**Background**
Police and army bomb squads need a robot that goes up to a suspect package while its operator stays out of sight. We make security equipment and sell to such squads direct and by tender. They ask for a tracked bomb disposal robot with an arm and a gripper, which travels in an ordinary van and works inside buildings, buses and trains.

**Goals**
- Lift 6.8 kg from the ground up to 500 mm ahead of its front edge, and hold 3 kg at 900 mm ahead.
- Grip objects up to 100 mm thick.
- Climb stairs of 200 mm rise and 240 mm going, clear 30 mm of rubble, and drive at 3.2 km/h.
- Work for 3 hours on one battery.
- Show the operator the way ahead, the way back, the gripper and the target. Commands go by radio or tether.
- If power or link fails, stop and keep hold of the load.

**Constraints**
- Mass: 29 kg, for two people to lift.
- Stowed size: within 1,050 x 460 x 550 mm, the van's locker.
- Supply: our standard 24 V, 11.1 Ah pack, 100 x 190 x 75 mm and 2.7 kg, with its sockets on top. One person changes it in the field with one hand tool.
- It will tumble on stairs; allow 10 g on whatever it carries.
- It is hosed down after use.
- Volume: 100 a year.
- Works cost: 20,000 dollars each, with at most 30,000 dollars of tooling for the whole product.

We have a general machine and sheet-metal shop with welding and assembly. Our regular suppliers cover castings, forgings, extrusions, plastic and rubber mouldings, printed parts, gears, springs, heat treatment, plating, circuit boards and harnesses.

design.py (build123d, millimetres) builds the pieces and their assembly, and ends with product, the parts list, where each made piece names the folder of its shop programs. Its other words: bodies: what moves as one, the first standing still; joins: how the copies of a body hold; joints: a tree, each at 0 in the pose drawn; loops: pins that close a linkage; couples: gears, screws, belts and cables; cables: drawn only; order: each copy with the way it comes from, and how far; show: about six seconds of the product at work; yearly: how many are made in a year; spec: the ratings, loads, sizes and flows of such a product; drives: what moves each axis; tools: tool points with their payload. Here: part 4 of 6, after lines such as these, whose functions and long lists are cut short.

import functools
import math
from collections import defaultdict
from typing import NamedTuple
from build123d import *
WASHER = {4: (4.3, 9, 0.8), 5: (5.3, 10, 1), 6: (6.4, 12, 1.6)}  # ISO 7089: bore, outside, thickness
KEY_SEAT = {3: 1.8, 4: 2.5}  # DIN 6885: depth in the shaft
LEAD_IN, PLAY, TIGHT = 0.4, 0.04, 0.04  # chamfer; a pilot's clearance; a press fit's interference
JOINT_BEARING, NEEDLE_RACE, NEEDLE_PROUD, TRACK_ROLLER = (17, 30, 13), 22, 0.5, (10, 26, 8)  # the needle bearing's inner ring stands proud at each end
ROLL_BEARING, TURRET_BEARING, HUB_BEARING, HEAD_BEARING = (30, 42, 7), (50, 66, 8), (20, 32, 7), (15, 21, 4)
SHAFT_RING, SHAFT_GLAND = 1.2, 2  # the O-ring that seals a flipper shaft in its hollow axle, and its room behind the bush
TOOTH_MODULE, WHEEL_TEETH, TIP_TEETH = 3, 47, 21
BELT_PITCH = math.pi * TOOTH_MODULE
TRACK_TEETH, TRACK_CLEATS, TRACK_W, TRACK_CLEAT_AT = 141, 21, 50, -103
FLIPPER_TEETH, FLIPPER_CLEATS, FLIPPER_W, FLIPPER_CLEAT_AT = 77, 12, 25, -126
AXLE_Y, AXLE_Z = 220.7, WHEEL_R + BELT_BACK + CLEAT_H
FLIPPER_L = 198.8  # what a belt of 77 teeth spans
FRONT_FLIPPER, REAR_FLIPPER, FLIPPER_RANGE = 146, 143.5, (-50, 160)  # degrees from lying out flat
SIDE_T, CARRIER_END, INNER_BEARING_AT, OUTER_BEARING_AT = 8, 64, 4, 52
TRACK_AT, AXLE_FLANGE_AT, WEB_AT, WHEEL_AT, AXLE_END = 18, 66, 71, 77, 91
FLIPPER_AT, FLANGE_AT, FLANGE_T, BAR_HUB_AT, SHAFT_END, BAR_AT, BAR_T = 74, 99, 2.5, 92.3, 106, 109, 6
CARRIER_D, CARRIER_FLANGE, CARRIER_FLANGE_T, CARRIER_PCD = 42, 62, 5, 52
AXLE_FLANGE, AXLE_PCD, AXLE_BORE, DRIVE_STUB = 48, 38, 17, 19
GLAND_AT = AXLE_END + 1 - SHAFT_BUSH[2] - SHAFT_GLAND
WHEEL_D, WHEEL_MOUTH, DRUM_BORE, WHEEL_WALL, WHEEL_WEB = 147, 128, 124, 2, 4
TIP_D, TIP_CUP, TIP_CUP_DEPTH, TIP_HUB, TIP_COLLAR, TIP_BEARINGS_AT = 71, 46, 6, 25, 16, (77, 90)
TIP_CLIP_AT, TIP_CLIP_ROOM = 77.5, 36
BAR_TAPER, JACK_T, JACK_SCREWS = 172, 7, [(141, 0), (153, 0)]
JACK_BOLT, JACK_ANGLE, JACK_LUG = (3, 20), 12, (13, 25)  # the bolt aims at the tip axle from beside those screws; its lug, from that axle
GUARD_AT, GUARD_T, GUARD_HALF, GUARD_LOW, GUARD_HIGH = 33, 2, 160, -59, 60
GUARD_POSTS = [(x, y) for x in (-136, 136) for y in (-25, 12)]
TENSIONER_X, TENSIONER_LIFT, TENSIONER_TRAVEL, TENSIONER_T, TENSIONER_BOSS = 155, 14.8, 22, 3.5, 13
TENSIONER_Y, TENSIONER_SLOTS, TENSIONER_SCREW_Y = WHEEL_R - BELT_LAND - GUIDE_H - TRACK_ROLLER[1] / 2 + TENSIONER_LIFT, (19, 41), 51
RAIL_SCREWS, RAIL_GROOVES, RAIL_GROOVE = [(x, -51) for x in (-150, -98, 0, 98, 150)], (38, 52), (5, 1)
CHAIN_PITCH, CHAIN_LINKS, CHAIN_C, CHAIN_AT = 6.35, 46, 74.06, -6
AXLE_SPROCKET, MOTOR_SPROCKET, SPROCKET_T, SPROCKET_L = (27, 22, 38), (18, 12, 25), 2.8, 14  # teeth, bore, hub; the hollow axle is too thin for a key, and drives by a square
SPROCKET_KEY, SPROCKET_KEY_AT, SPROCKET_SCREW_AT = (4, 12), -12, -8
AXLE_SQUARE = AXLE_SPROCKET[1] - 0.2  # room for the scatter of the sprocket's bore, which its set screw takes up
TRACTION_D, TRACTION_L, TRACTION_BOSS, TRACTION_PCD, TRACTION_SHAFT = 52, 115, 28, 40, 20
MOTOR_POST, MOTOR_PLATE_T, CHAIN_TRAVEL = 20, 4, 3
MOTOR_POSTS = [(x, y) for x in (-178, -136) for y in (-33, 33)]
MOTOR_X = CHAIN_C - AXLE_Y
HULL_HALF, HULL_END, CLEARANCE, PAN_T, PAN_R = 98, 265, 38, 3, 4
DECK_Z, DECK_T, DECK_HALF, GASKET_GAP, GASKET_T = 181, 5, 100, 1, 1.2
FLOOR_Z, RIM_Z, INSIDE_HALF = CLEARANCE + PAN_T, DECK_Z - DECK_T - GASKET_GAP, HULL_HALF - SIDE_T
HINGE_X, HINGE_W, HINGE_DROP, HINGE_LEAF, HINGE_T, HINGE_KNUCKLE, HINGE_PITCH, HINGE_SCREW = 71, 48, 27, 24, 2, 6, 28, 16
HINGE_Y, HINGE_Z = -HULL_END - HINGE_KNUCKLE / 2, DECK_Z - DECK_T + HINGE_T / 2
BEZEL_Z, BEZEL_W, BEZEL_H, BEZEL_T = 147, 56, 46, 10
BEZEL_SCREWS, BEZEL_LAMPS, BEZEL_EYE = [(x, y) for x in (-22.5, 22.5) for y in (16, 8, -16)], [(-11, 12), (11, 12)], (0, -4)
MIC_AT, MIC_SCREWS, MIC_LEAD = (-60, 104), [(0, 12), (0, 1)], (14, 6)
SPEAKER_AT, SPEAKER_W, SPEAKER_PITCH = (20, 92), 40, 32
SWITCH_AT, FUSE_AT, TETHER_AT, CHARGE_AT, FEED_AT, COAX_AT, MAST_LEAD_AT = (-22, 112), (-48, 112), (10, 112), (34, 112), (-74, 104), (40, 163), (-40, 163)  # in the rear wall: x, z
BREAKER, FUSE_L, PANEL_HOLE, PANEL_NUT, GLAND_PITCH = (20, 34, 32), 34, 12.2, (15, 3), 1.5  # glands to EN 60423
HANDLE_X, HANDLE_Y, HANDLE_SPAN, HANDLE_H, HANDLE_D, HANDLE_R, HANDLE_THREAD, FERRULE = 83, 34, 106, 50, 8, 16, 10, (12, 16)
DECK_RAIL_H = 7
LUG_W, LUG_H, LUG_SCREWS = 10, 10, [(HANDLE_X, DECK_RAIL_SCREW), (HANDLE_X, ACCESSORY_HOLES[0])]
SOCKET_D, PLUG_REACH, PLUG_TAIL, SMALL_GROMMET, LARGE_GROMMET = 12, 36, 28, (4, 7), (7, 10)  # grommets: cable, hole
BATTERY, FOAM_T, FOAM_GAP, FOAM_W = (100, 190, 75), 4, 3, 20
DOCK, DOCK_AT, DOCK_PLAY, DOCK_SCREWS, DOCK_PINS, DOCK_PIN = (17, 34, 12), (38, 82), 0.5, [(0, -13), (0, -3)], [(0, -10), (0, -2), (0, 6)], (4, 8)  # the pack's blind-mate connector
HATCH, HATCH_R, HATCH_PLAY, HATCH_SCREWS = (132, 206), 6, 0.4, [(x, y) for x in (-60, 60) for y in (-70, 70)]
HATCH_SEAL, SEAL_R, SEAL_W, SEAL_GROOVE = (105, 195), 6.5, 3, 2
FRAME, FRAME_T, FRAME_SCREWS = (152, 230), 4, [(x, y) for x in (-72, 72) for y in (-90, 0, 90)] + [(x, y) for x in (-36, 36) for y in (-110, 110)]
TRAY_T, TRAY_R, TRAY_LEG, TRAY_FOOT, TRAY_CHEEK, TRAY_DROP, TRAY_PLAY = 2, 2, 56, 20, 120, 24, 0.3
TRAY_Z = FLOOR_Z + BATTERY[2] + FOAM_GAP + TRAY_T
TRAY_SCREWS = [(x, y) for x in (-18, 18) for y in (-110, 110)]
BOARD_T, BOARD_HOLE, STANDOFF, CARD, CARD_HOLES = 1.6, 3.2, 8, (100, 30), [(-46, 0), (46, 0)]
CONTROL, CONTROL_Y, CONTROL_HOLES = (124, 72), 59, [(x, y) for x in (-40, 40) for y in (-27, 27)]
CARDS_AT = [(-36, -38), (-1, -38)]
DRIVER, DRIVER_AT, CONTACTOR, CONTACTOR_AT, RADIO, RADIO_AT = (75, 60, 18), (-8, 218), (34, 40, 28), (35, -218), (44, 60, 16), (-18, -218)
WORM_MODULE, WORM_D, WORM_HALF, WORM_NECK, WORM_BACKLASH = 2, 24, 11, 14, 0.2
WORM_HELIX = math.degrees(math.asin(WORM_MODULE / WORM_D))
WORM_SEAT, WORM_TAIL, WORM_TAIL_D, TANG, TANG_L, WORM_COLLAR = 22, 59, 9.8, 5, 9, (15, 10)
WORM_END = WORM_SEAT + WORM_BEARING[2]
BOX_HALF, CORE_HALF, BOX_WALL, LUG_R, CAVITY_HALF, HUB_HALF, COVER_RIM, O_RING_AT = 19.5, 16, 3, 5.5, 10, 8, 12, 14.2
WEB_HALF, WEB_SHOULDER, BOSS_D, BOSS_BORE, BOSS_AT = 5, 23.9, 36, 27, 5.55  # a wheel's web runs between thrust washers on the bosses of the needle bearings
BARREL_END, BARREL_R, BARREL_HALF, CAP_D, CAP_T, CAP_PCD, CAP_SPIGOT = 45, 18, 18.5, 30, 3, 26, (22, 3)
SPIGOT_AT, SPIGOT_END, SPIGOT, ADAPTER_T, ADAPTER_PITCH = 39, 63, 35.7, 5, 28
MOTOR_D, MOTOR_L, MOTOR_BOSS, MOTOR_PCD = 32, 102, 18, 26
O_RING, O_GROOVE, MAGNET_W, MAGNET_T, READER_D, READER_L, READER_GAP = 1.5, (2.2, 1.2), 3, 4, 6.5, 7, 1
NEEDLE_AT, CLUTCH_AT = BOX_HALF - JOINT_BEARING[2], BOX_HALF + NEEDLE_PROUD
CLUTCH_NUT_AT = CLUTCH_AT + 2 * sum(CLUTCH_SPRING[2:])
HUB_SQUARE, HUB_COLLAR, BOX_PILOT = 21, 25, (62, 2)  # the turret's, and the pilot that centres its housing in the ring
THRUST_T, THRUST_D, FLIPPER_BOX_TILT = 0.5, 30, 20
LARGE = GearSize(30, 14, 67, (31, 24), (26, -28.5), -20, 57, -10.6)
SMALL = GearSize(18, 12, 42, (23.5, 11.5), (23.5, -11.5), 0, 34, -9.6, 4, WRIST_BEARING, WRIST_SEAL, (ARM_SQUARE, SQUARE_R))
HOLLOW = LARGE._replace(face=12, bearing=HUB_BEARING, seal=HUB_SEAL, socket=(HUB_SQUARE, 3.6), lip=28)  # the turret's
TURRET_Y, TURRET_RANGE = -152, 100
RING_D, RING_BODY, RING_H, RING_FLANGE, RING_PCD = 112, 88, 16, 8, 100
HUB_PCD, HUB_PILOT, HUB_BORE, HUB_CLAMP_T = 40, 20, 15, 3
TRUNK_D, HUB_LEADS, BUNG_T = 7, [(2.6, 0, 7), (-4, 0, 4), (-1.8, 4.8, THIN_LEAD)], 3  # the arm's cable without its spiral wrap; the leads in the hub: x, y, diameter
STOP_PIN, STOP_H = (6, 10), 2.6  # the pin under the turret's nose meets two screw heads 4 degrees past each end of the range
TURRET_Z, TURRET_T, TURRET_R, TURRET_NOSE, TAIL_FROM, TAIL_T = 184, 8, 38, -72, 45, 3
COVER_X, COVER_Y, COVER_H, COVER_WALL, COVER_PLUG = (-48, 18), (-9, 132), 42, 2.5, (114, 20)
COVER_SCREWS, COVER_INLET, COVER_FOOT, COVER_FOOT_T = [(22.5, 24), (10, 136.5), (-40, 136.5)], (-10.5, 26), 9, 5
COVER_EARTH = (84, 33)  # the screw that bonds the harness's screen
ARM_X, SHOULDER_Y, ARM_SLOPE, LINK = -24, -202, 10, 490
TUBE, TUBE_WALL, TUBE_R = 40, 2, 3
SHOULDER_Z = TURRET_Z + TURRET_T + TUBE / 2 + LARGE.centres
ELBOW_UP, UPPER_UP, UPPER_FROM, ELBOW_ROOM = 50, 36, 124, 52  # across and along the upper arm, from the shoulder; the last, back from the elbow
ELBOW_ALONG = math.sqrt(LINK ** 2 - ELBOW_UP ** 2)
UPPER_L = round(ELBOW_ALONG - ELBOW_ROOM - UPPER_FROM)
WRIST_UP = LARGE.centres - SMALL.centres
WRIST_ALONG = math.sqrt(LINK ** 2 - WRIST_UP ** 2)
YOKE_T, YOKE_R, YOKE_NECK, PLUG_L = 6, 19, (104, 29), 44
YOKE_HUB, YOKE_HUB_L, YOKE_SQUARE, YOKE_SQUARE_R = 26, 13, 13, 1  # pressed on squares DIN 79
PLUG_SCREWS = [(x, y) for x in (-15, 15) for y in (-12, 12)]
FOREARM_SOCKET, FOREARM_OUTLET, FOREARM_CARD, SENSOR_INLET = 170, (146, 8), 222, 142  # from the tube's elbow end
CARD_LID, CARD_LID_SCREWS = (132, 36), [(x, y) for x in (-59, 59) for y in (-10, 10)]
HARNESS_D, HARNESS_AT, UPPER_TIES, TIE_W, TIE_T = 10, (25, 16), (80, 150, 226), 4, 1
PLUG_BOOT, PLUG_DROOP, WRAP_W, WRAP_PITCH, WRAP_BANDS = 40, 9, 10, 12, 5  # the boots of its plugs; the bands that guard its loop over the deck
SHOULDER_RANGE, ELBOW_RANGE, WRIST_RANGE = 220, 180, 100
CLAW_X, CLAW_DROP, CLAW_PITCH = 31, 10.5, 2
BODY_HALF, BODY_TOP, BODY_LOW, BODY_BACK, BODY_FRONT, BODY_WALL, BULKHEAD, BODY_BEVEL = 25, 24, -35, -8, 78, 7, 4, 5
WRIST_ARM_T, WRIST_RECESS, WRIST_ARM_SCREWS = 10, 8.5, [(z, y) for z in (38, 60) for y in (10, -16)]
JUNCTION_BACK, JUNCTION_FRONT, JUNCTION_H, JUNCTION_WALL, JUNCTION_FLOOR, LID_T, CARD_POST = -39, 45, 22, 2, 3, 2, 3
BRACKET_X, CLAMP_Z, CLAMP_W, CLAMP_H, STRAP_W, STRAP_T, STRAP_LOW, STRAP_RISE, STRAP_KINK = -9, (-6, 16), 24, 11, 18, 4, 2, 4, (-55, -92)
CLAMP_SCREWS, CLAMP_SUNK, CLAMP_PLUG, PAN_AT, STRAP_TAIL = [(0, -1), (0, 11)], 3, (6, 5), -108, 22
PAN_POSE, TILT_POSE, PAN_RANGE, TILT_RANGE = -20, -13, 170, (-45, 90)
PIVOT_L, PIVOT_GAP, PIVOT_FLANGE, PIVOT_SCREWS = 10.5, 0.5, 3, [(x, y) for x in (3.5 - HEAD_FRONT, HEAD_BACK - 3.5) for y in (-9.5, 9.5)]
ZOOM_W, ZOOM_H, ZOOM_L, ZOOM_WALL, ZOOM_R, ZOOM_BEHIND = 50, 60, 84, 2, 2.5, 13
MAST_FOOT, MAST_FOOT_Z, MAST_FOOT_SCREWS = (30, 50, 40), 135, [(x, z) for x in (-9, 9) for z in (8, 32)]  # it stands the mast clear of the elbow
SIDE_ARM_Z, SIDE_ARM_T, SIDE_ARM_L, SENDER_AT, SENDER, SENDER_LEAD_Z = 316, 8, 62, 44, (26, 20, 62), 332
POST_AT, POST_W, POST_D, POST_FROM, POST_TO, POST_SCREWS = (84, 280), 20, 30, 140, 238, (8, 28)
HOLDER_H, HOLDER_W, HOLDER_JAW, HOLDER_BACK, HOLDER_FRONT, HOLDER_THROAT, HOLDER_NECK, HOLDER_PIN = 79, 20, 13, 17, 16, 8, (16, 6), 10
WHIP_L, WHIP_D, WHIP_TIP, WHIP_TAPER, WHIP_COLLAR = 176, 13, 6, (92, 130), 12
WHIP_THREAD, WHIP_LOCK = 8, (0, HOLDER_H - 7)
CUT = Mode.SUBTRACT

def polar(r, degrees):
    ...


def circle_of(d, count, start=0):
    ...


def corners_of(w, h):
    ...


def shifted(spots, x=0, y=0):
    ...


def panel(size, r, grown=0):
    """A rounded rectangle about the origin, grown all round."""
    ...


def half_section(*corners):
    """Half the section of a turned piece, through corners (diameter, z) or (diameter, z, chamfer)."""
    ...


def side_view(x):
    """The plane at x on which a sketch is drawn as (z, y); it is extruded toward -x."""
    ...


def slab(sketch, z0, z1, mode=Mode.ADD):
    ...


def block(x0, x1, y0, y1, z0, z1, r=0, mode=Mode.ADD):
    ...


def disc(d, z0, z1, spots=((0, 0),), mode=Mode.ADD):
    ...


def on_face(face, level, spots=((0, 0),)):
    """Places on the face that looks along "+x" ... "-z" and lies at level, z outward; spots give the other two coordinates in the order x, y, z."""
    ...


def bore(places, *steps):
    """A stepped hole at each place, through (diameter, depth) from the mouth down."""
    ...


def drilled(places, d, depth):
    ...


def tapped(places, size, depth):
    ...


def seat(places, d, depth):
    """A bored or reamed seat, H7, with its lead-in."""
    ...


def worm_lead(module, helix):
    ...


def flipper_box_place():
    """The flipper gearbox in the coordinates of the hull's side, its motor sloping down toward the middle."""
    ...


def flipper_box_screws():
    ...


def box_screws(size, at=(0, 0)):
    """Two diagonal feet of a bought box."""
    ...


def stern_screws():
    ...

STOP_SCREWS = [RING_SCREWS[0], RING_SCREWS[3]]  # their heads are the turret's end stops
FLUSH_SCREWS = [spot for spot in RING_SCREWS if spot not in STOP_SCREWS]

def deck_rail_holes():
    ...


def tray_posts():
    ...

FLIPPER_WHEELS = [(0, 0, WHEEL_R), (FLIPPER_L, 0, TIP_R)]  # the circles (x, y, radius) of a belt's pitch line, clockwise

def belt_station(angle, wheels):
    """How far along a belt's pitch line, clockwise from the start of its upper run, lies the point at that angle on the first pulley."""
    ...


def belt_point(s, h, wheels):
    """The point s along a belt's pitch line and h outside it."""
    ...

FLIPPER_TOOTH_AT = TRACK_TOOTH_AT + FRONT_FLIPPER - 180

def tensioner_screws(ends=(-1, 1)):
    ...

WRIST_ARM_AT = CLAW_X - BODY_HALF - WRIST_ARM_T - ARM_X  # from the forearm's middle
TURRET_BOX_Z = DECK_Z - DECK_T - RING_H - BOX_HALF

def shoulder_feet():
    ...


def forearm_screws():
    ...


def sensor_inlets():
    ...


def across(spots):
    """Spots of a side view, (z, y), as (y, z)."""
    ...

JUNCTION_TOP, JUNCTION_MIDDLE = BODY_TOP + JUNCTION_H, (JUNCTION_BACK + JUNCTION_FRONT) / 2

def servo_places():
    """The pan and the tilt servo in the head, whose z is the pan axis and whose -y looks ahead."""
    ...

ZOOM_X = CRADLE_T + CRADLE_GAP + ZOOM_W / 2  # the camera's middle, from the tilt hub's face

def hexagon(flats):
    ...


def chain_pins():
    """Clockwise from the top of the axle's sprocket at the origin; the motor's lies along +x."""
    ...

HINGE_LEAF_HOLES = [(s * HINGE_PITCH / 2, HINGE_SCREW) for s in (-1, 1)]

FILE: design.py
def make_speaker():
    with BuildPart() as speaker:
        block(-SPEAKER_W / 2, SPEAKER_W / 2, -SPEAKER_W / 2, SPEAKER_W / 2, 0, 5, 4)
        revolve(half_section((0, 5), (34, 5), (22, 11), (22, 16), (0, 16)), Axis.Z)
        bore(on_face("-z", 0), (32, 0), (10, 4))
        tapped(on_face("-z", 0, corners_of(SPEAKER_PITCH, SPEAKER_PITCH)), 3, 5)
    return speaker.part


def make_panel_part(stud, *above, way=0, ways=((0, 0),)):
    """A sealed part that screws into a wall by an M12 stud; above: its section beyond the hexagon."""
    with BuildPart() as part:
        revolve(half_section((0, -stud), (SOCKET_D, -stud, LEAD_IN), (SOCKET_D, 3), *above, (0, above[-1][1])), Axis.Z)
        slab(hexagon(16), 0, 3)
        if way:
            disc(way, -stud, above[-1][1], ways, CUT)
    return part.part


def make_main_switch():
    """Its body lies behind the wall, whose outer face is z = 0."""
    w, h, deep = BREAKER
    with BuildPart() as switch:
        slab(panel((w, h), 2), -PAN_T - deep, -PAN_T)
        revolve(half_section((0, -PAN_T), (SOCKET_D, -PAN_T), (SOCKET_D, 8, LEAD_IN), (7, 8), (7, 12), (10.5, 12), (10.5, 18, 2), (0, 18)), Axis.Z)
    return switch.part


def make_fuse_holder():
    with BuildPart() as holder:
        add(make_panel_part(10, (14, 3), (14, 12, 1)))
        disc(SOCKET_D - 1, -FUSE_L, -10)
    return holder.part


def make_harness_socket():
    ribs = [corner for z in (4, 11, 18) for corner in ((13, z), (16, z, 0.5), (16, z + 4, 0.5), (13, z + 4))]
    with BuildPart() as socket:
        add(make_panel_part(5, (13, 3), *ribs, (13, 23)))
        drilled(on_face("+z", 23), 10, 9)
    return socket.part


def make_harness_plug():
    """A right-angle plug; its lead leaves along +x, through a boot."""
    with BuildPart() as plug:
        revolve(half_section((0, 15), (10, 15, LEAD_IN), (10, 23), (16, 23), (16, PLUG_REACH + 8, 3), (0, PLUG_REACH + 8)), Axis.Z)
        with Locations(Location((PLUG_TAIL / 2, 0, PLUG_REACH), (0, 90, 0))):
            Cone(7.5, 6.5, PLUG_TAIL)
        with Locations(Location((PLUG_TAIL + PLUG_BOOT / 2, 0, PLUG_REACH), (0, 90, 0))):
            Cone(8, 6, PLUG_BOOT)
    return plug.part


def make_battery():
    """Its sockets for plus, minus and charge look up from a well in its top."""
    (w, length, h), (x, y), floor = BATTERY, DOCK_AT, BATTERY[2] - DOCK[2]
    with BuildPart() as battery:
        block(-w / 2, w / 2, -length / 2, length / 2, 0, h, 4)
        slab(Pos(x, y) * panel(DOCK, 2, DOCK_PLAY), floor, h, CUT)
        seat(on_face("+z", floor, shifted(DOCK_PINS, x, y)), DOCK_PIN[0], DOCK_PIN[1] + 1)
        drilled(on_face("-z", 0, [(0, -20), (0, 20)]), 22, 8)  # finger holds
    return battery.part


def make_battery_connector():
    """Hangs from the tray, whose underside is z = 0, on two floating bushes."""
    (d, length), low = DOCK_PIN, DOCK_PLAY - FOAM_GAP - DOCK[2]
    with BuildPart() as connector:
        slab(panel(DOCK, 2), low, low + DOCK[2])
        chamfer(connector.edges().group_by(Axis.Z)[0], 1)
        disc(6, low + DOCK[2], 0, DOCK_SCREWS)
        disc(d, low - length, low, DOCK_PINS)
        tapped(on_face("+z", 0, DOCK_SCREWS), 3, 8)
    return connector.part


def make_potted_box(size):
    """A ribbed module that stands on z = 0, with two tapped feet."""
    w, d, h = size
    with BuildPart() as box:
        block(-w / 2, w / 2, -d / 2, d / 2, 0, h, 2)
        for k in (-1, 0, 1):
            block(k * w / 4 - 1, k * w / 4 + 1, -d / 2, 1 - d / 2, 0, h, mode=CUT)
            block(k * w / 4 - 1, k * w / 4 + 1, -d / 2, d / 2, h - 1, h, mode=CUT)
        tapped(on_face("-z", 0, box_screws(size)), 3, 8.5)
    return box.part


def make_video_transmitter():
    with BuildPart() as sender:
        add(make_potted_box(SENDER))
        revolve(half_section((0, SENDER[2] - 1), (8, SENDER[2] - 1), (7, SENDER[2] + 30, 2), (0, SENDER[2] + 30)), Axis.Z)  # stub antenna
    return sender.part


def make_whip_base():
    with BuildPart() as base:
        revolve(half_section((0, -HOLDER_JAW - 11), (WHIP_THREAD, -HOLDER_JAW - 11, 1), (WHIP_THREAD, 0), (WHIP_D, 0), (WHIP_D, WHIP_COLLAR), (0, WHIP_COLLAR)), Axis.Z)
    return base.part


def make_whip():
    with BuildPart() as whip:
        revolve(half_section((0, WHIP_COLLAR), (WHIP_D, WHIP_COLLAR), (WHIP_D - 1, WHIP_TAPER[0]), (WHIP_TIP + 1, WHIP_TAPER[1]), (WHIP_TIP, WHIP_L, 1.5), (0, WHIP_L)), Axis.Z)
    return whip.part


# ================================================================ where each copy stands, what carries it, and in what order it goes in
# Every screw is set with medium threadlocker. Gearboxes are packed with extreme-pressure MoS2 grease; their worms slide at 0.1 m/s at most. The pan's seams, hinge leaves, bezels, caps, lids, outside flanges and tube ends are bedded in sealant
# Pressed journals are k5, and bushes, seals and clinch nuts are sold oversize; they are drawn at their nominal sizes
# Hollow axles, roll spindle and pivot hubs are pressed into their outboard bearing against a tube through the empty inboard seat; the inboard bearing follows, pressed by both its rings
PLACES, BODIES = defaultdict(list), defaultdict(list, hull=[])
JOINS, JOINTS, LOOPS, COUPLES, DRIVES = [], [], [], [], []
FLIP, UP, DOWN = Rot(180, 0, 0), (0, 0, 1), (0, 0, -1)


def at_z(z):
    return Pos(0, 0, z)


def point(place, *local):
    return [round(v, 3) + 0 for v in (place * Pos(*local)).position]


def direction(place, way, length=1):
    return [round(v * length, 5) + 0 for v in ((place * Pos(*way)).position - place.position)]


def join(how, host, *guests):
    JOINS.extend([guest, host, how] for guest in guests)


def hinge(name, on, place, way=UP, moves=None, **more):
    JOINTS.append({"name": name, "type": "hinge", "on": on, "moves": moves or name, "at": point(place, 0, 0, 0), "axis": direction(place, way), **more})


class Bench:
    """The steps that build one group. A copy comes from `way`, in its own coordinates, and moves with the bench's body unless another is named."""

    def __init__(self, name, body):
        self.name, self.body, self.steps = name, body, []

    def copy(self, piece, place, body=None):
        PLACES[piece].append(place)
        name = f"{piece}-{len(PLACES[piece])}"
        BODIES[body or self.body].append(name)
        return name

    def step(self, names, place, way=UP, travel=40, path=None, **how):
        if path:
            how["path"] = [direction(place, move) for move in path]
        elif "in_place" not in how and any("put" in step for step in self.steps):
            how.update({"from": direction(place, way), "travel": travel})
        self.steps.append({"put": names, **how})
        return names

    def put(self, piece, place, body=None, **how):
        return self.step([self.copy(piece, place, body)], place, **how)[0]

    def several(self, piece, frame, places, body=None, **how):
        return self.step([self.copy(piece, frame * place, body) for place in places], frame * places[0], **how)

    def bearing(self, kind, place, host, turning, body=None, **how):
        """Puts a bearing in, pressed if it has a host, and gives its inner ring."""
        outer, inner = self.step([self.copy(f"{kind} outer ring", place, body), self.copy(f"{kind} inner ring", place, turning)], place, **how)
        if host:
            join("press", host, outer)
        return inner

    def motor(self, kind, place, shaft, shaft_place, turning, **how):
        return self.step([self.copy(kind, place), self.copy(shaft, shaft_place, turning)], place, **{"way": DOWN, **how})

    def take(self, group, place=Pos(), **how):
        self.steps.append({"group": group.name, "steps": group.steps})
        self.step([f"@{group.name}"], place, **how)

    def camera(self, host, frame, face, level, eye, lamps):
        join("glue", host, *self.several("Wide camera", frame, on_face(face, level, [eye])), *self.several("Lamp", frame, on_face(face, level, lamps)))

    def joint_card(self, place, posts=True):
        if posts:
            self.several("Standoff", place, on_face("+z", -STANDOFF, CARD_HOLES))
        self.put("Joint card", place)
        self.several("Button screw M3x5", place, on_face("+z", BOARD_T, CARD_HOLES))

class Gearbox:
    """A worm gearbox whose housing is on `body` and whose shaft is on `output`. Its worm of 4.8 degrees locks itself and passes 43% of the power; the motor's planetary head passes 65 to 70%.
    By DIN 3996 the shoulder's flanks see 550 MPa at its rated torque and 640 at its peak, the wrist's 530 and 660, of 670 that the bronze bears for 1500 hours.
    The shoulder's peak of 135 N m is 4.5 kN on the teeth. On a worm bearing it counts as 1.6 kN, of 3.3 that this bears at rest; on a needle bearing, with the turret stalled too, as 5 kN of 11."""

    def __init__(self, name, frame, size, body, output, motor):
        self.name, self.frame, self.size, self.body, self.output, self.motor = name, frame, size, body, output, motor
        self.rotor, self.worm_axis = f"{name} worm", frame * Plane((0, size.centres, 0), (0, -1, 0), (1, 0, 0)).location
        self.pieces = {LARGE: ("Gear housing", "Gear cover", "Arm worm wheel", "Magnet ring", "Cover O-ring", "Joint", "Countersunk screw M4x10"),
                       SMALL: ("Wrist housing", "Wrist cover", "Wrist worm wheel", "Wrist magnet ring", "Wrist O-ring", "Wrist", "Countersunk screw M4x10"),
                       HOLLOW: ("Turret housing", "Turret gear cover", "Worm wheel", "Magnet ring", "Cover O-ring", "Hub", "Cap screw M4x50")}[size]

    def begin(self, bench):
        """The housing, with what goes in before the shaft."""
        frame, size = self.frame, self.size
        self.housing, self.rings = bench.put(self.pieces[0], frame), []
        if size is HOLLOW:
            join("press", self.housing, bench.put("Axle seal", frame * at_z(-BOX_HALF - BOX_PILOT[1]) * FLIP))
        elif size is SMALL:
            self.rings.append(bench.bearing("Wrist bearing", frame * at_z(-HUB_HALF - size.deeper - size.bearing[2]), self.housing, self.output, travel=50))
        else:
            self.rings.append(bench.bearing("Joint bearing", frame * at_z(-BOX_HALF), self.housing, self.output, way=DOWN))
            bench.put("Joint washer", frame * at_z(-BOSS_AT), self.output, travel=50)
        self.worm_inner = bench.bearing("Worm bearing", self.worm_axis * at_z(-WORM_END), None, self.rotor, travel=110)  # the pair slides in; sleeve and adapter hold it against the shoulder
        join("glue", self.housing, *bench.several("Angle reader", frame, on_face("+x", size.reader, [(0, size.magnet_at)]), travel=50))

    def finish(self, bench, shaft, keyed, reach, clutch=False, **rating):
        """Wheel, cover, worm and motor, round a shaft whose flat lies on +x of `keyed`; wheel and cover come from more than `reach` away."""
        frame, size, (_, cover_piece, wheel_piece, magnet_piece, ring_piece, kind, screw) = self.frame, self.size, self.pieces
        gear = Bench(f"{self.name} wheel", self.output)
        wheel = gear.put("Clutch hub" if clutch else wheel_piece, keyed)
        join("glue", wheel, gear.put(magnet_piece, keyed * at_z(size.magnet_at + MAGNET_T / 2) * FLIP))
        bench.take(gear, frame, travel=reach + 35)
        if clutch:
            wheel = bench.put("Flipper worm wheel", keyed, self.output, travel=reach + 35)
            bench.put("Clutch cone", keyed, self.output, travel=reach + 35)
            bench.put("Clutch shim", keyed * at_z(WEB_HALF), self.output, travel=reach + 35)
        if size is LARGE:
            bench.put("Joint washer", frame * at_z(BOSS_AT - THRUST_T), self.output, travel=reach + 35)
        lid = Bench(f"{self.name} cover", self.body)
        cover = lid.put(cover_piece, frame)
        ring = lid.bearing(f"{kind} bearing", frame * at_z(NEEDLE_AT if size is LARGE else HUB_HALF), cover, self.output, way=UP if size is LARGE else DOWN)
        join("press", shaft, *self.rings, *([] if clutch else [wheel, ring]))
        lid.put(ring_piece, frame * at_z(O_RING_AT), way=DOWN)
        bench.take(lid, frame, travel=reach + 20)
        bench.several(screw, frame, on_face("+z", BOX_HALF, size.lugs), travel=60)
        if size.seal:  # ram and anvil reach the inner rings through the seals' empty seats; the seals follow, over a guide sleeve
            join("press", cover, bench.put(f"{kind} seal", frame * at_z(BOX_HALF)))
        if size is SMALL:
            join("press", self.housing, bench.put("Wrist seal", frame * at_z(-size.back) * FLIP))
        if clutch:
            bench.put("Clutch spring", keyed * at_z(CLUTCH_AT), self.output, travel=reach)
            bench.put("Clutch spring", keyed * at_z(CLUTCH_NUT_AT) * FLIP, self.output, way=DOWN, travel=reach)
            bench.put("Clutch nut", keyed * at_z(CLUTCH_NUT_AT), self.output, travel=reach)
        turn = Plane(frame).y_dir.get_signed_angle(Plane(keyed).x_dir, Plane(frame).z_dir)
        worm_place = self.worm_axis * Rot(0, 0, turn * size.teeth)
        spindle = Bench(self.rotor, self.rotor)
        worm = spindle.put("Worm", worm_place)
        join("press", worm, self.worm_inner, spindle.bearing("Worm bearing", self.worm_axis * at_z(WORM_SEAT), None, self.rotor, self.body, travel=50),
             spindle.put("Worm collar", worm_place * at_z(WORM_TAIL) * FLIP, way=DOWN))
        bench.take(spindle, worm_place, path=[(0, 0, 30), (0, 0, 80)], lead=round(worm_lead(WORM_MODULE, WORM_HELIX), 4), at=point(worm_place, 0, 0, 0))
        bench.put("Bearing sleeve", self.worm_axis * at_z(SPIGOT_END) * FLIP, way=DOWN)
        cap = self.worm_axis * at_z(-BARREL_END) * FLIP
        bench.put("Worm cap", cap)
        bench.several("Cap screw M2x8", cap, on_face("+z", CAP_T, circle_of(CAP_PCD, 4, 45)))
        drive, mount = Bench(f"{self.name} motor", self.body), at_z(SPIGOT_END + ADAPTER_T) * FLIP
        face = self.worm_axis * mount
        drive.put("Motor adapter", face)
        motor = drive.motor(self.motor, face, f"{self.motor} shaft", worm_place * mount, self.rotor)
        drive.several("Countersunk screw M3x10", face, on_face("+z", ADAPTER_T, circle_of(MOTOR_PCD, 4)))
        bench.take(drive, face, path=[(0, 0, -20), (0, 60, 0)])
        bench.several("Cap screw M3x12", face, on_face("-z", 0, corners_of(ADAPTER_PITCH, ADAPTER_PITCH)))
        hinge(self.rotor, self.body, self.worm_axis)
        joint = next(joint for joint in JOINTS if joint["name"] == self.name)
        sense = round(Vector(joint["axis"]).dot(Plane(frame).z_dir)) * (1 if joint["on"] == self.body else -1)
        COUPLES.append({"follows": self.rotor, "drive": self.name, "ratio": sense * size.teeth, "between": [worm, wheel]})
        DRIVES.append({"joint": self.name, "by": motor, **rating})


def key_place(d, key, z):
    return Plane((d / 2 - KEY_SEAT[key[0]], 0, z), UP, (1, 0, 0)).location


# ---------------------------------------------------------------- the links' coordinates, and the axes between them
LEFT = Plane((INSIDE_HALF, 0, AXLE_Z), (0, 1, 0), (1, 0, 0)).location
SIDES = {"left": (LEFT, "front", "rear"), "right": (Rot(0, 0, 180) * LEFT, "rear", "front")}  # with the ends that have its chain and its flipper gearbox
FLIPPERS = {"front": FRONT_FLIPPER, "rear": REAR_FLIPPER}
DECK, TURRET = at_z(DECK_Z - DECK_T), Pos(0, TURRET_Y, TURRET_Z)
TURRET_BOX = Plane((0, TURRET_Y, TURRET_BOX_Z), (0, 1, 0), DOWN).location
SHOULDER = Plane((ARM_X, SHOULDER_Y, SHOULDER_Z), (0, 1, 0), (-1, 0, 0)).location
UPPER_ARM = Plane((ARM_X, SHOULDER_Y, SHOULDER_Z), (0, *polar(1, -ARM_SLOPE)), (1, 0, 0)).location
UPPER_TUBE, ELBOW_YOKE = UPPER_ARM * Pos(UPPER_FROM, UPPER_UP), UPPER_ARM * Pos(ELBOW_ALONG, ELBOW_UP)
ELBOW = ELBOW_YOKE * Rot(0, 180, 0)
FOREARM, WRIST = ELBOW * Pos(SPIGOT_AT, LARGE.centres), ELBOW * Pos(WRIST_ALONG, WRIST_UP) * Rot(0, 180, 0)
CLAW = Plane((CLAW_X, WRIST.position.Y, WRIST.position.Z), (1, 0, 0), (0, *polar(1, 180 + CLAW_PITCH))).location * Pos(0, -CLAW_DROP)
JAW = CLAW * side_view(0).location
BRACKET = CLAW * Pos(BRACKET_X, JUNCTION_TOP + LID_T)
PAN = BRACKET * Plane((0, STRAP_LOW + STRAP_RISE + STRAP_T, PAN_AT), (1, 0, 0), (0, 1, 0)).location
HEAD = PAN * Rot(0, 0, PAN_POSE)
CRADLE = HEAD * Plane((servo_places()[1] * Pos(0, 0, PIVOT_L)).position, (1, 0, 0), (0, -1, 0)).location * Rot(-TILT_POSE, 0, 0)
ZOOM = CRADLE * Pos(ZOOM_X, 0, -ZOOM_BEHIND)
WRIST_POSE = -ARM_SLOPE - CLAW_PITCH

for end, s in (("front", -1), ("rear", 1)):
    hinge(f"{end} flippers", "hull", Pos(0, s * AXLE_Y, AXLE_Z), (s, 0, 0), range=[limit - FLIPPERS[end] for limit in FLIPPER_RANGE])
# The arm is drawn stowed, and its joints have their whole ranges once it is lifted clear. The shoulder's last degrees reach down over an edge.
hinge("turret", "hull", TURRET, range=[-TURRET_RANGE, TURRET_RANGE], after={"elbow": 90, "shoulder": 90})
hinge("shoulder", "turret", UPPER_ARM, moves="upper arm", range=[0, SHOULDER_RANGE], after={"elbow": 110})
hinge("elbow", "upper arm", ELBOW, moves="forearm", range=[0, ELBOW_RANGE], after={"shoulder": 20})
hinge("wrist", "forearm", WRIST, DOWN, range=[-WRIST_RANGE - WRIST_POSE, WRIST_RANGE - WRIST_POSE], after={"elbow": 90, "pan": -PAN_POSE})
hinge("claw roll", "wrist", CLAW, moves="claw")
hinge("pan", "wrist", PAN, moves="pan head", range=[-PAN_RANGE - PAN_POSE, PAN_RANGE - PAN_POSE])
hinge("tilt", "pan head", CRADLE, (-1, 0, 0), "zoom camera", range=[limit - TILT_POSE for limit in TILT_RANGE], after={"pan": 90 - PAN_POSE})  # ahead, the wrist is in its way below -20


# ---------------------------------------------------------------- hull and running gear
def flipper_angles(side):
    """Which way the two flippers point, in the coordinates of that side."""
    _, driven, idle = SIDES[side]
    return 180 - FLIPPERS[driven], FLIPPERS[idle]


def bearing_of(vector):
    return math.degrees(math.atan2(vector.Y, vector.X))


def axle_angle(side, s):
    """The turn of the axle at a side's end s at which its drum meshes with its belts, and a sprocket with its chain."""
    gap, roller, step = flipper_angles(side)[s > 0] - s * FLIPPER_TOOTH_AT, bearing_of(chain_pins()[0]), 360 / AXLE_SPROCKET[0]
    return min((gap + 360 * k / WHEEL_TEETH for k in range(WHEEL_TEETH)), key=lambda angle: abs(math.remainder(angle - roller, step)))


def keyed_sprocket(bench, piece, size, place, body):
    if size is MOTOR_SPROCKET:
        bench.put("Sprocket key", place * key_place(size[1], SPROCKET_KEY, SPROCKET_KEY_AT), body, path=[(0, 0, 4), (30, 0, 0)])
    wheel = bench.put(piece, place * at_z(CHAIN_AT), body, way=UP if size is MOTOR_SPROCKET else DOWN)
    length, tip = (5, size[1] / 2 - KEY_SEAT[SPROCKET_KEY[0]] + SPROCKET_KEY[0]) if size is MOTOR_SPROCKET else (8, AXLE_SQUARE / 2)  # it bears on the key, or on the axle's flat
    bench.several(f"Set screw M4x{length}", place, on_face("+x", tip + length, [(0, CHAIN_AT + SPROCKET_SCREW_AT)]), body, travel=2 * length)
    return wheel


def side_module(side):
    """One side of the hull with its two axles, its track's drive, and one flipper gearbox with its shaft."""
    frame, _, idle = SIDES[side]
    bench = Bench(f"{side} side", "hull")
    bench.put("Hull side", frame)
    for s, piece, body in ((-1, "Drive axle", f"{side} track"), (1, "Idler axle", f"{side} idler")):
        hub = frame * Pos(s * AXLE_Y, 0)
        hinge(body, "hull", Pos(hub.position), (1, 0, 0))
        carrier = bench.put("Axle carrier", hub)
        bench.several("Cap screw M4x12", hub, on_face("+z", SIDE_T + CARRIER_FLANGE_T, circle_of(CARRIER_PCD, 4)), travel=70)
        rings = [bench.bearing("Axle bearing", hub * at_z(OUTER_BEARING_AT), carrier, body)]
        join("press", carrier, bench.put("Axle seal", hub * at_z(CARRIER_END)))
        axle = bench.put(piece, hub * Rot(0, 0, axle_angle(side, s)), body, travel=90)
        rings.append(bench.bearing("Axle bearing", hub * at_z(INNER_BEARING_AT), carrier, body, way=DOWN))
        bench.put("Shaft O-ring", hub * at_z(GLAND_AT + SHAFT_GLAND / 2), body)
        join("press", axle, *rings, bench.put("Shaft bush", hub * at_z(AXLE_END), body))
        join("snap", axle, bench.put("Circlip 25", hub * at_z(INNER_BEARING_AT) * FLIP, body))
    large = keyed_sprocket(bench, "Axle sprocket", AXLE_SPROCKET, frame * Pos(-AXLE_Y, 0) * Rot(0, 0, axle_angle(side, -1)), f"{side} track")

    drive, rotor, face = Bench(f"{side} drive", "hull"), f"{side} motor", at_z(-MOTOR_POST - MOTOR_PLATE_T)
    axis = frame * Pos(MOTOR_X, 0)
    pinion = axis * Rot(0, 0, bearing_of(max(chain_pins(), key=lambda pin: pin.X) - Vector(CHAIN_C, 0)))
    hinge(rotor, "hull", Pos(axis.position), (1, 0, 0))
    drive.put("Motor plate", frame * face)
    motor = drive.motor("Traction motor", axis * face, "Traction motor shaft", pinion * face, rotor)
    drive.several("Countersunk screw M4x10", axis, on_face("+z", -MOTOR_POST, circle_of(TRACTION_PCD, 4, 45)))
    small = keyed_sprocket(drive, "Motor sprocket", MOTOR_SPROCKET, pinion, rotor)
    bench.several("Motor spacer", frame, on_face("-z", 0, MOTOR_POSTS))
    bench.take(drive, frame, way=DOWN)
    bench.several("Washer M4", frame * face, on_face("-z", 0, MOTOR_POSTS), travel=130)
    bench.several("Cap screw M4x30", frame * face, on_face("-z", -WASHER[4][2], MOTOR_POSTS), travel=150)
    chain = bench.put("Chain", frame * Pos(-AXLE_Y, 0, CHAIN_AT), in_place="wound")
    COUPLES.append({"follows": rotor, "drive": f"{side} track", "between": [small, large], "belt": chain})
    DRIVES.append({"joint": f"{side} track", "by": motor, "rated": 9, "peak": 30, "speed": 720, "brake": True})  # 3.2 km/h; stairs of 45 degrees ask 8

    place, flippers = frame * flipper_box_place(), f"{idle} flippers"
    unit, box = Bench(f"{idle} gearbox", "hull"), Gearbox(flippers, place, LARGE, "hull", flippers, "Motor 50 W")
    keyed = frame * Pos(AXLE_Y, 0, -BOX_HALF) * Rot(0, 0, flipper_angles(side)[1]) * FLIP
    box.begin(unit)
    box.finish(unit, unit.put("Flipper shaft", keyed, flippers, travel=160), keyed, 260, clutch=True, rated=55, peak=75, speed=15)
    bench.take(unit, place, travel=260)
    bench.several("Countersunk screw M4x16", frame, on_face("+z", SIDE_T, flipper_box_screws()), travel=120)
    return bench


def flipper(name, place, body, belt_turn):
    """A bar with its tip wheel; belt_turn is -1 where the belt lies turned over."""
    tip, wheel = place * Pos(FLIPPER_L, 0), f"{name} tip"
    hinge(wheel, body, Pos(tip.position), (1, 0, 0))
    bench = Bench(f"{name} flipper", wheel)
    first = belt_station(FLIPPER_TOOTH_AT, FLIPPER_WHEELS)
    tooth = max((Vector(belt_point(first + k * BELT_PITCH, 0, FLIPPER_WHEELS)) for k in range(FLIPPER_TEETH)), key=lambda spot: spot.X)
    hub = bench.put("Tip hub", tip)
    pulley = bench.put("Tip pulley", tip * Rot(0, 0, belt_turn * bearing_of(tooth - Vector(FLIPPER_L, 0))), way=DOWN)
    join("press", hub, pulley)
    join("snap", hub, bench.put("Circlip 25", tip * at_z(TIP_CLIP_AT) * FLIP))
    # The outboard bearing is pressed on the bare axle, then into the hub by a sleeve on its outer ring; the inboard one by both rings, with the axle's end on the anvil.
    spindle, (inboard, outboard) = Bench(f"{name} tip axle", body), TIP_BEARINGS_AT
    axle = spindle.put("Tip axle", tip)
    join("press", axle, spindle.bearing("Tip bearing", tip * at_z(outboard), hub, body, wheel, way=DOWN))
    bench.take(spindle, tip)
    join("press", axle, bench.bearing("Tip bearing", tip * at_z(inboard), hub, body, way=DOWN))
    bench.body = body
    join("snap", axle, bench.put("Circlip 10", tip * at_z(TIP_BEARINGS_AT[0]) * FLIP))
    arm, jack = Bench(f"{name} bar", body), tip * Rot(0, 0, -JACK_ANGLE)
    arm.put("Jack block", jack)
    arm.several("Jack bolt", jack, on_face("-x", -TIP_COLLAR / 2 - JACK_BOLT[1], [(0, BAR_AT - JACK_T / 2)]))
    arm.put("Flipper bar", place)
    arm.several("Countersunk screw M4x12", place, on_face("+z", BAR_AT + BAR_T, JACK_SCREWS))
    bench.take(arm, place)
    bench.put("Button screw M6x12", tip * at_z(BAR_AT + BAR_T - 3))
    return bench, pulley


def belt_on(bench, name, piece, ply, place, body):
    """A belt, moulded over its cord ply."""
    moulding = Bench(name, body)
    cords, belt = moulding.put(ply, place), moulding.put(piece, place, in_place="poured")
    join("overmould", cords, belt)
    bench.take(moulding, in_place="wound")
    return belt


def running_gear(bench, side):
    frame, driven, idle = SIDES[side]
    guard, face = Bench(f"{side} rail", "hull"), GUARD_AT + GUARD_T
    guard.put("Track rail", frame)
    join("press", guard.put("Track plate", frame * at_z(GUARD_AT)), *guard.several("Clinch nut M5", frame, on_face("-z", GUARD_AT, tensioner_screws())))
    guard.several("Button screw M5x12", frame, on_face("+z", face, RAIL_SCREWS), travel=50)
    for s, piece, end in ((-1, "Drive end tensioner", driven), (1, "Track tensioner", idle)):
        stud, roller = frame * Pos(s * TENSIONER_X, TENSIONER_Y), f"{side} {end} roller"
        top = stud * at_z(TRACK_AT + (TRACK_W + TRACK_ROLLER[2]) / 2)
        guard.put(piece, stud * at_z(face))
        guard.bearing("Roller bearing", top * at_z(-TRACK_ROLLER[2]), None, "hull", roller)
        guard.put("Washer M6", top)
        guard.put("Button screw M6x12", top * at_z(WASHER[6][2]))
        hinge(roller, "hull", Pos(top.position), (1, 0, 0))
    guard.several("Washer M5", frame, on_face("+z", face + TENSIONER_T, tensioner_screws()))
    guard.several("Button screw M5x12", frame, on_face("+z", face + TENSIONER_T + WASHER[5][2], tensioner_screws()))
    bench.several("Track spacer", frame, on_face("+z", SIDE_T, GUARD_POSTS), travel=110)
    bench.take(guard, frame, travel=100)
    bench.several("Washer M6", frame, on_face("+z", face, GUARD_POSTS), travel=80)
    bench.several("Button screw M6x35", frame, on_face("+z", face + WASHER[6][2], GUARD_POSTS), travel=110)
    ends, drums = list(zip((-1, 1), (f"{side} track", f"{side} idler"), (driven, idle), flipper_angles(side))), []
    for s, body, _, _ in ends:
        hub = frame * Pos(s * AXLE_Y, 0) * Rot(0, 0, axle_angle(side, s))
        drums.append(bench.put("Main pulley", hub, body, travel=100))
        bench.put("Flipper wheel", hub, body)
        bench.several("Cap screw M5x16", hub, on_face("+z", WHEEL_AT + WHEEL_WEB, circle_of(AXLE_PCD, 4)), body, travel=50)
    across_hull = frame.position.X / INSIDE_HALF * (INSIDE_HALF + TRACK_AT + TRACK_W / 2) - INSIDE_HALF
    track = belt_on(bench, f"{side} track belt", "Track", "Track ply", LEFT * Pos(-AXLE_Y, 0, across_hull), "hull")
    COUPLES.append({"follows": f"{side} idler", "drive": f"{side} track", "between": drums[::-1], "belt": track})
    for (s, body, end, angle), drum in zip(ends, drums):
        place, flippers = frame * Pos(s * AXLE_Y, 0) * Rot(0, 0, angle), f"{end} flippers"
        group, pulley = flipper(f"{side} {end}", place, flippers, -s)
        bench.take(group, place)
        bench.put("Countersunk screw M8x20", place * at_z(BAR_AT + BAR_T), flippers)
        belt = belt_on(bench, f"{side} {end} belt", "Flipper belt", "Flipper ply", place * at_z(FLIPPER_AT + FLIPPER_W / 2) * (FLIP if s > 0 else Pos()), flippers)
        COUPLES.append({"follows": f"{side} {end} tip", "drive": body, "between": [pulley, drum], "belt": belt})


FRONT_BEZEL, REAR_BEZEL = [Rot(0, 0, turn) * on_face("-y", -HULL_END, [(0, BEZEL_Z)])[0] for turn in (0, 180)]


def pan_module():
    bench = Bench("pan", "hull")
    pan = bench.put("Hull pan", Pos())
    sill = Bench("hatch frame", "hull")
    ring = sill.put("Hatch frame", at_z(FLOOR_Z))
    join("press", ring, *sill.several("Clinch nut M4", Pos(), on_face("+z", FLOOR_Z + FRAME_T, HATCH_SCREWS)))
    join("glue", ring, sill.put("Hatch seal", at_z(FLOOR_Z + SEAL_GROOVE - SEAL_W), way=DOWN))
    bench.take(sill, travel=140)
    bench.several("Countersunk screw M3x8", Pos(), on_face("-z", CLEARANCE, FRAME_SCREWS))
    for piece, size, spot in (("Traction driver", DRIVER, DRIVER_AT), ("Contactor", CONTACTOR, CONTACTOR_AT), ("Data radio", RADIO, RADIO_AT)):
        bench.put(piece, Pos(*spot, FLOOR_Z), travel=140)
        bench.several("Countersunk screw M3x10", Pos(), on_face("-z", CLEARANCE, box_screws(size, spot)))
    for frame in (FRONT_BEZEL, REAR_BEZEL):
        join("snap", pan, bench.put("Wall grommet", frame * Pos(*BEZEL_EYE)))
        bench.camera(bench.put("Camera bezel", frame), frame, "+z", BEZEL_T, BEZEL_EYE, BEZEL_LAMPS)
        bench.several("Button screw M3x14", frame, on_face("+z", BEZEL_T, BEZEL_SCREWS))
    microphone, speaker = on_face("-y", -HULL_END, [MIC_AT]) + on_face("+y", PAN_T - HULL_END, [SPEAKER_AT])
    bench.put("Microphone", microphone)
    bench.several("Button screw M3x8", microphone, on_face("+z", 5, MIC_SCREWS))
    bench.put("Speaker", speaker, path=[(0, 0, 10), (0, -110, 0)])
    bench.several("Countersunk screw M3x8", speaker, on_face("-z", -PAN_T, corners_of(SPEAKER_PITCH, SPEAKER_PITCH)))
    outside, inside = functools.partial(on_face, "+y", HULL_END), functools.partial(on_face, "-y", HULL_END - PAN_T)
    bench.several("Main switch", Pos(), outside([SWITCH_AT]), way=DOWN)
    bench.several("Panel nut", Pos(), outside([SWITCH_AT]))
    for piece, nut, spot in (("Fuse holder", "Panel nut", FUSE_AT), ("Tether socket", "Panel nut", TETHER_AT), ("Charging socket", "Panel nut", CHARGE_AT), ("Feed socket", "Panel nut", FEED_AT),
                             ("Cable gland", "Gland nut", COAX_AT), ("Twin gland", "Gland nut", MAST_LEAD_AT)):
        bench.several(piece, Pos(), outside([spot]), travel=50)
        bench.several(nut, Pos(), inside([spot]), travel=50)
    bench.put("Mast foot", MAST * at_z(MAST_FOOT_Z), way=(0, 1, 0))
    bench.put("Antenna post", POST * at_z(POST_FROM), way=(0, 1, 0))
    bench.several("Countersunk screw M4x8", Pos(), on_face("-y", HULL_END - PAN_T, stern_screws()))
    return bench


BATTERY_DOCK = Pos(*DOCK_AT, TRAY_Z - TRAY_T)


def tray_module():
    bench, top = Bench("electronics", "hull"), TRAY_Z + STANDOFF
    tray = bench.put("Battery tray", at_z(FLOOR_Z + FRAME_T))
    bench.several("Standoff", Pos(), on_face("+z", TRAY_Z, tray_posts()))
    bench.several("Button screw M3x5", Pos(), on_face("-z", TRAY_Z - TRAY_T, tray_posts()), travel=90)
    join("glue", tray, *bench.several("Battery pad", Pos(), on_face("-z", TRAY_Z - TRAY_T, [(x, 0) for x, _ in TRAY_SCREWS[::2]]), travel=90))
    bench.put("Battery connector", BATTERY_DOCK, way=DOWN, travel=90)
    bench.several("Button screw M3x8", BATTERY_DOCK, on_face("+z", TRAY_T, DOCK_SCREWS))
    bench.put("Control board", Pos(0, CONTROL_Y, top))
    bench.several("Button screw M3x5", Pos(0, CONTROL_Y, top), on_face("+z", BOARD_T, CONTROL_HOLES))
    for spot in CARDS_AT:
        bench.joint_card(Pos(*spot, top) * Rot(0, 0, 90), posts=False)
    return bench


# ---------------------------------------------------------------- deck, turret and arm
TURRET_COVER = TURRET * at_z(TURRET_T)
TURRET_PLUG = TURRET_COVER * Plane((COVER_X[1], *COVER_PLUG), (0, -1, 0), (1, 0, 0)).location * Rot(0, 0, PLUG_DROOP)
FOREARM_PLUG = FOREARM * Plane((FOREARM_SOCKET, 0, -TUBE / 2), (-1, 0, 0), DOWN).location
HARNESS_BANDS = [Plane((56, -172, 200), z_dir=(0, -1, 0.1)).location * at_z(k * WRAP_PITCH) for k in range(WRAP_BANDS)]


def arm_gearbox(name, frame, size, body, output, motor, shaft, shaft_place, **rating):
    bench, box = Bench(f"{name} gearbox", body), Gearbox(name, frame, size, body, output, motor)
    box.begin(bench)
    copy = bench.put(shaft, shaft_place, output, travel=60)
    box.finish(bench, copy, shaft_place, 20, **rating)
    for face in (frame * at_z(BOX_HALF), frame * FLIP * at_z(size.back)):
        bench.put("Joint washer" if size is LARGE else "Thrust washer", face, output)
    return bench, copy

def deck_module():
    bench, box = Bench("deck", "hull"), Gearbox("turret", TURRET_BOX, HOLLOW, "hull", "turret", "Motor 30 W")
    seat_face = TURRET_BOX * at_z(-BOX_HALF - RING_H)
    ring = bench.put("Turret ring", seat_face)
    inner = bench.bearing("Turret bearing", seat_face, ring, "turret", way=DOWN)
    deck = bench.put("Deck", DECK)
    bench.several("Countersunk screw M5x12", DECK, on_face("+z", DECK_T, shifted(FLUSH_SCREWS, 0, TURRET_Y)))
    bench.several("Cap screw M5x10", DECK, on_face("+z", DECK_T + STOP_H - 5, shifted(STOP_SCREWS, 0, TURRET_Y)))
    join("press", deck, bench.put("Turret seal", Pos(0, TURRET_Y, DECK_Z)))
    for s in (-1, 1):
        rail, grip = Pos(s * HANDLE_X, 0, DECK_Z), Bench(f"handle {s:+}", "hull")
        bench.put("Deck rail", rail)
        handle = grip.put("Handle", rail * Pos(0, HANDLE_Y, DECK_RAIL_H))
        join("glue", handle, *grip.several("Handle ferrule", rail, on_face("+z", DECK_RAIL_H, deck_rail_holes()[1:]), way=DOWN))
        bench.take(grip)
        bench.several("Cap screw M4x20", rail, on_face("-z", -DECK_T, deck_rail_holes()[1:]), travel=80)
        if s > 0:
            bench.put("Stay lug", DECK, way=DOWN)
            bench.several("Cap screw M4x20", DECK, on_face("-z", -LUG_H, LUG_SCREWS), travel=80)
        else:
            bench.several("Cap screw M4x12", rail, on_face("-z", -DECK_T, deck_rail_holes()[:1]), travel=80)
        knuckle = Pos(s * HINGE_X, HINGE_Y, HINGE_Z)
        bench.step([bench.copy("Hinge wall leaf", knuckle), bench.copy("Hinge deck leaf", knuckle)], knuckle, way=DOWN, travel=70)
        bench.several("Cap screw M4x10", knuckle, on_face("+z", DECK_Z - HINGE_Z, HINGE_LEAF_HOLES))
        bench.several("Nut M4", knuckle, on_face("-z", -HINGE_T / 2, HINGE_LEAF_HOLES))

    turret, keyed = Bench("turret", "turret"), TURRET_BOX * Rot(0, 0, 90)
    hub = turret.put("Turret hub", keyed)
    plate = turret.put("Turret plate", TURRET)
    join("press", plate, turret.put("Dowel 6x10", TURRET * Pos(0, -RING_PCD / 2, -STOP_H), way=DOWN))
    join("press", hub, *[turret.put("Hub bung", TURRET * at_z(TURRET_T - k * BUNG_T)) for k in (2, 1)])
    turret.several("Countersunk screw M5x16", TURRET, on_face("+z", TURRET_T, circle_of(HUB_PCD, 6)))
    shoulder, shaft = arm_gearbox("shoulder", SHOULDER, LARGE, "turret", "upper arm", "Motor 60 W", "Joint shaft", UPPER_ARM * FLIP, rated=100, peak=135, speed=9)
    shoulder.put("Spigot seal", SHOULDER * on_face("+x", SPIGOT_AT + 1, [(LARGE.centres, 0)])[0], travel=140)
    turret.take(shoulder)
    turret.several("Countersunk screw M5x16", TURRET, on_face("-z", 0, shoulder_feet()), travel=90)
    join("snap", turret.put("Turret cover", TURRET_COVER, travel=110), *turret.several("Sealing grommet", TURRET_COVER, on_face("+z", COVER_H, [COVER_INLET]), travel=70))
    turret.several("Cap screw M3x12", TURRET_COVER, on_face("+z", COVER_FOOT_T, COVER_SCREWS[:1]), travel=90)
    turret.several("Button screw M3x8", TURRET_COVER, on_face("+z", COVER_FOOT_T, COVER_SCREWS[1:]), travel=90)
    turret.put("Harness socket", TURRET_PLUG, travel=60)
    turret.several("Button screw M3x5", TURRET_COVER, on_face("+x", COVER_X[1], [COVER_EARTH]))
    bench.take(turret, travel=130)
    join("press", hub, inner)
    clamp, housing = keyed * at_z(TURRET_BEARING[2] - BOX_HALF - RING_H), Bench("turret housing", "hull")
    bench.put("Turret clamp", clamp, "turret", travel=60)
    bench.several("Button screw M3x10", clamp, on_face("+z", HUB_CLAMP_T, circle_of(HUB_PCD, 6, 30)), "turret", travel=60)
    box.begin(housing)
    bench.take(housing, TURRET_BOX, travel=60)
    box.finish(bench, hub, keyed, 10, rated=25, peak=60, speed=15)
    return bench, shaft


def yokes(bench, piece, frame, shaft):
    """Two plates, pressed on the squares of a joint shaft."""
    for name, s, face in ((piece, 1, frame), (f"Right {piece.lower()}", -1, frame * FLIP)):
        join("press", shaft, bench.put(name, frame * at_z(s * TUBE / 2), "upper arm", way=(0, 0, s), travel=16))
        end_screw(bench, face * at_z(TUBE / 2 + YOKE_HUB_L), "upper arm")


def end_screw(bench, face, body):
    bench.put("Large washer", face, body, travel=10)
    bench.put("Button screw M6x12", face * at_z(WASHER[6][2]), body, travel=20)


def yoke_screws(bench, along):
    for face, s in (("+z", 1), ("-z", -1)):
        bench.several("Button screw M5x16", UPPER_TUBE, on_face(face, s * (TUBE / 2 + YOKE_T), shifted(PLUG_SCREWS, along)), "upper arm", travel=25)


def upper_arm(bench, shaft):
    tube = Bench("upper arm", "upper arm")
    host = tube.put("Upper arm tube", UPPER_TUBE)
    for along, s in ((PLUG_L / 2, -1), (UPPER_L - PLUG_L / 2, 1)):
        tube.put("Tube plug", UPPER_TUBE * Pos(along, 0), way=(s, 0, 0), travel=50)
    join("tie", host, *tube.several("Cable tie", UPPER_TUBE, [Pos(along, 0) for along in UPPER_TIES], in_place="tied"))
    yokes(bench, "Shoulder yoke", UPPER_ARM, shaft)
    bench.take(tube, travel=120)
    yoke_screws(bench, PLUG_L / 2)


FOREARM_LID = FOREARM * Pos(FOREARM_CARD, 0, TUBE / 2)
FOREARM_BOARD = FOREARM_LID * at_z(-STANDOFF) * FLIP


def forearm_module():
    bench, half = Bench("forearm", "forearm"), TUBE / 2
    tube = bench.put("Forearm tube", FOREARM)
    for x, y in CARD_LID_SCREWS:  # with a squeezer, through the window
        join("press", tube, bench.put("Clinch nut M4", FOREARM_LID * Pos(x, y, -TUBE_WALL) * FLIP, path=[(0, 0, 4), (-x / 2, 0, 0), (0, 0, -30)]))
    bench.put("Harness socket", FOREARM_PLUG)
    bench.put("Panel nut", FOREARM * Pos(FOREARM_SOCKET, 0, TUBE_WALL - half), path=[(0, 0, 10), (25, 0, 0), (0, 0, 50)])
    join("snap", tube, *bench.several("Large grommet", FOREARM, on_face("-z", -half, [FOREARM_OUTLET])),
         *bench.several("Sealing grommet", FOREARM, on_face("-y", -half, sensor_inlets())))
    elbow, elbow_shaft = arm_gearbox("elbow", ELBOW, LARGE, "forearm", "upper arm", "Motor 40 W", "Joint shaft", ELBOW, rated=58, peak=100, speed=11)
    keyed = WRIST * Rot(0, 0, 90 - WRIST_POSE)
    wrist, shaft = arm_gearbox("wrist", WRIST, SMALL, "forearm", "wrist", "Motor 40 W", "Wrist shaft", keyed, rated=35, peak=55, speed=18)
    join("snap", shaft, wrist.put("Circlip 17", WRIST * FLIP * at_z(SMALL.back + THRUST_T), "wrist"))
    for group, frame in ((elbow, ELBOW), (wrist, WRIST)):
        bench.take(group, frame, way=(-1, 0, 0), travel=140)
    for face, s in (("+y", 1), ("-y", -1)):
        bench.several("Fitted screw", FOREARM, on_face(face, s * half, forearm_screws()), travel=70)
    card = Bench("forearm card", "forearm")
    card.put("Forearm lid", FOREARM_LID)
    card.joint_card(FOREARM_BOARD)
    card.several("Button screw M3x5", FOREARM_LID, on_face("+z", LID_T, CARD_HOLES))
    bench.take(card, FOREARM_LID)
    bench.several("Button screw M4x6", FOREARM_LID, on_face("+z", LID_T, CARD_LID_SCREWS))
    yokes(bench, "Elbow yoke", ELBOW_YOKE, elbow_shaft)
    join("press", shaft, bench.put("Wrist arm", CLAW, "wrist", way=(1, 0, 0)))
    end_screw(bench, WRIST * at_z(WRIST_ARM_AT + YOKE_HUB_L), "wrist")  # the wrist's body shuts its head in, so it cannot back out
    bench.take(wrist_module(), way=(1, 0, 0))
    bench.several("Countersunk screw M4x16", CLAW, on_face("-x", -BODY_HALF - WRIST_ARM_T, across(WRIST_ARM_SCREWS)), "wrist", travel=70)
    return bench
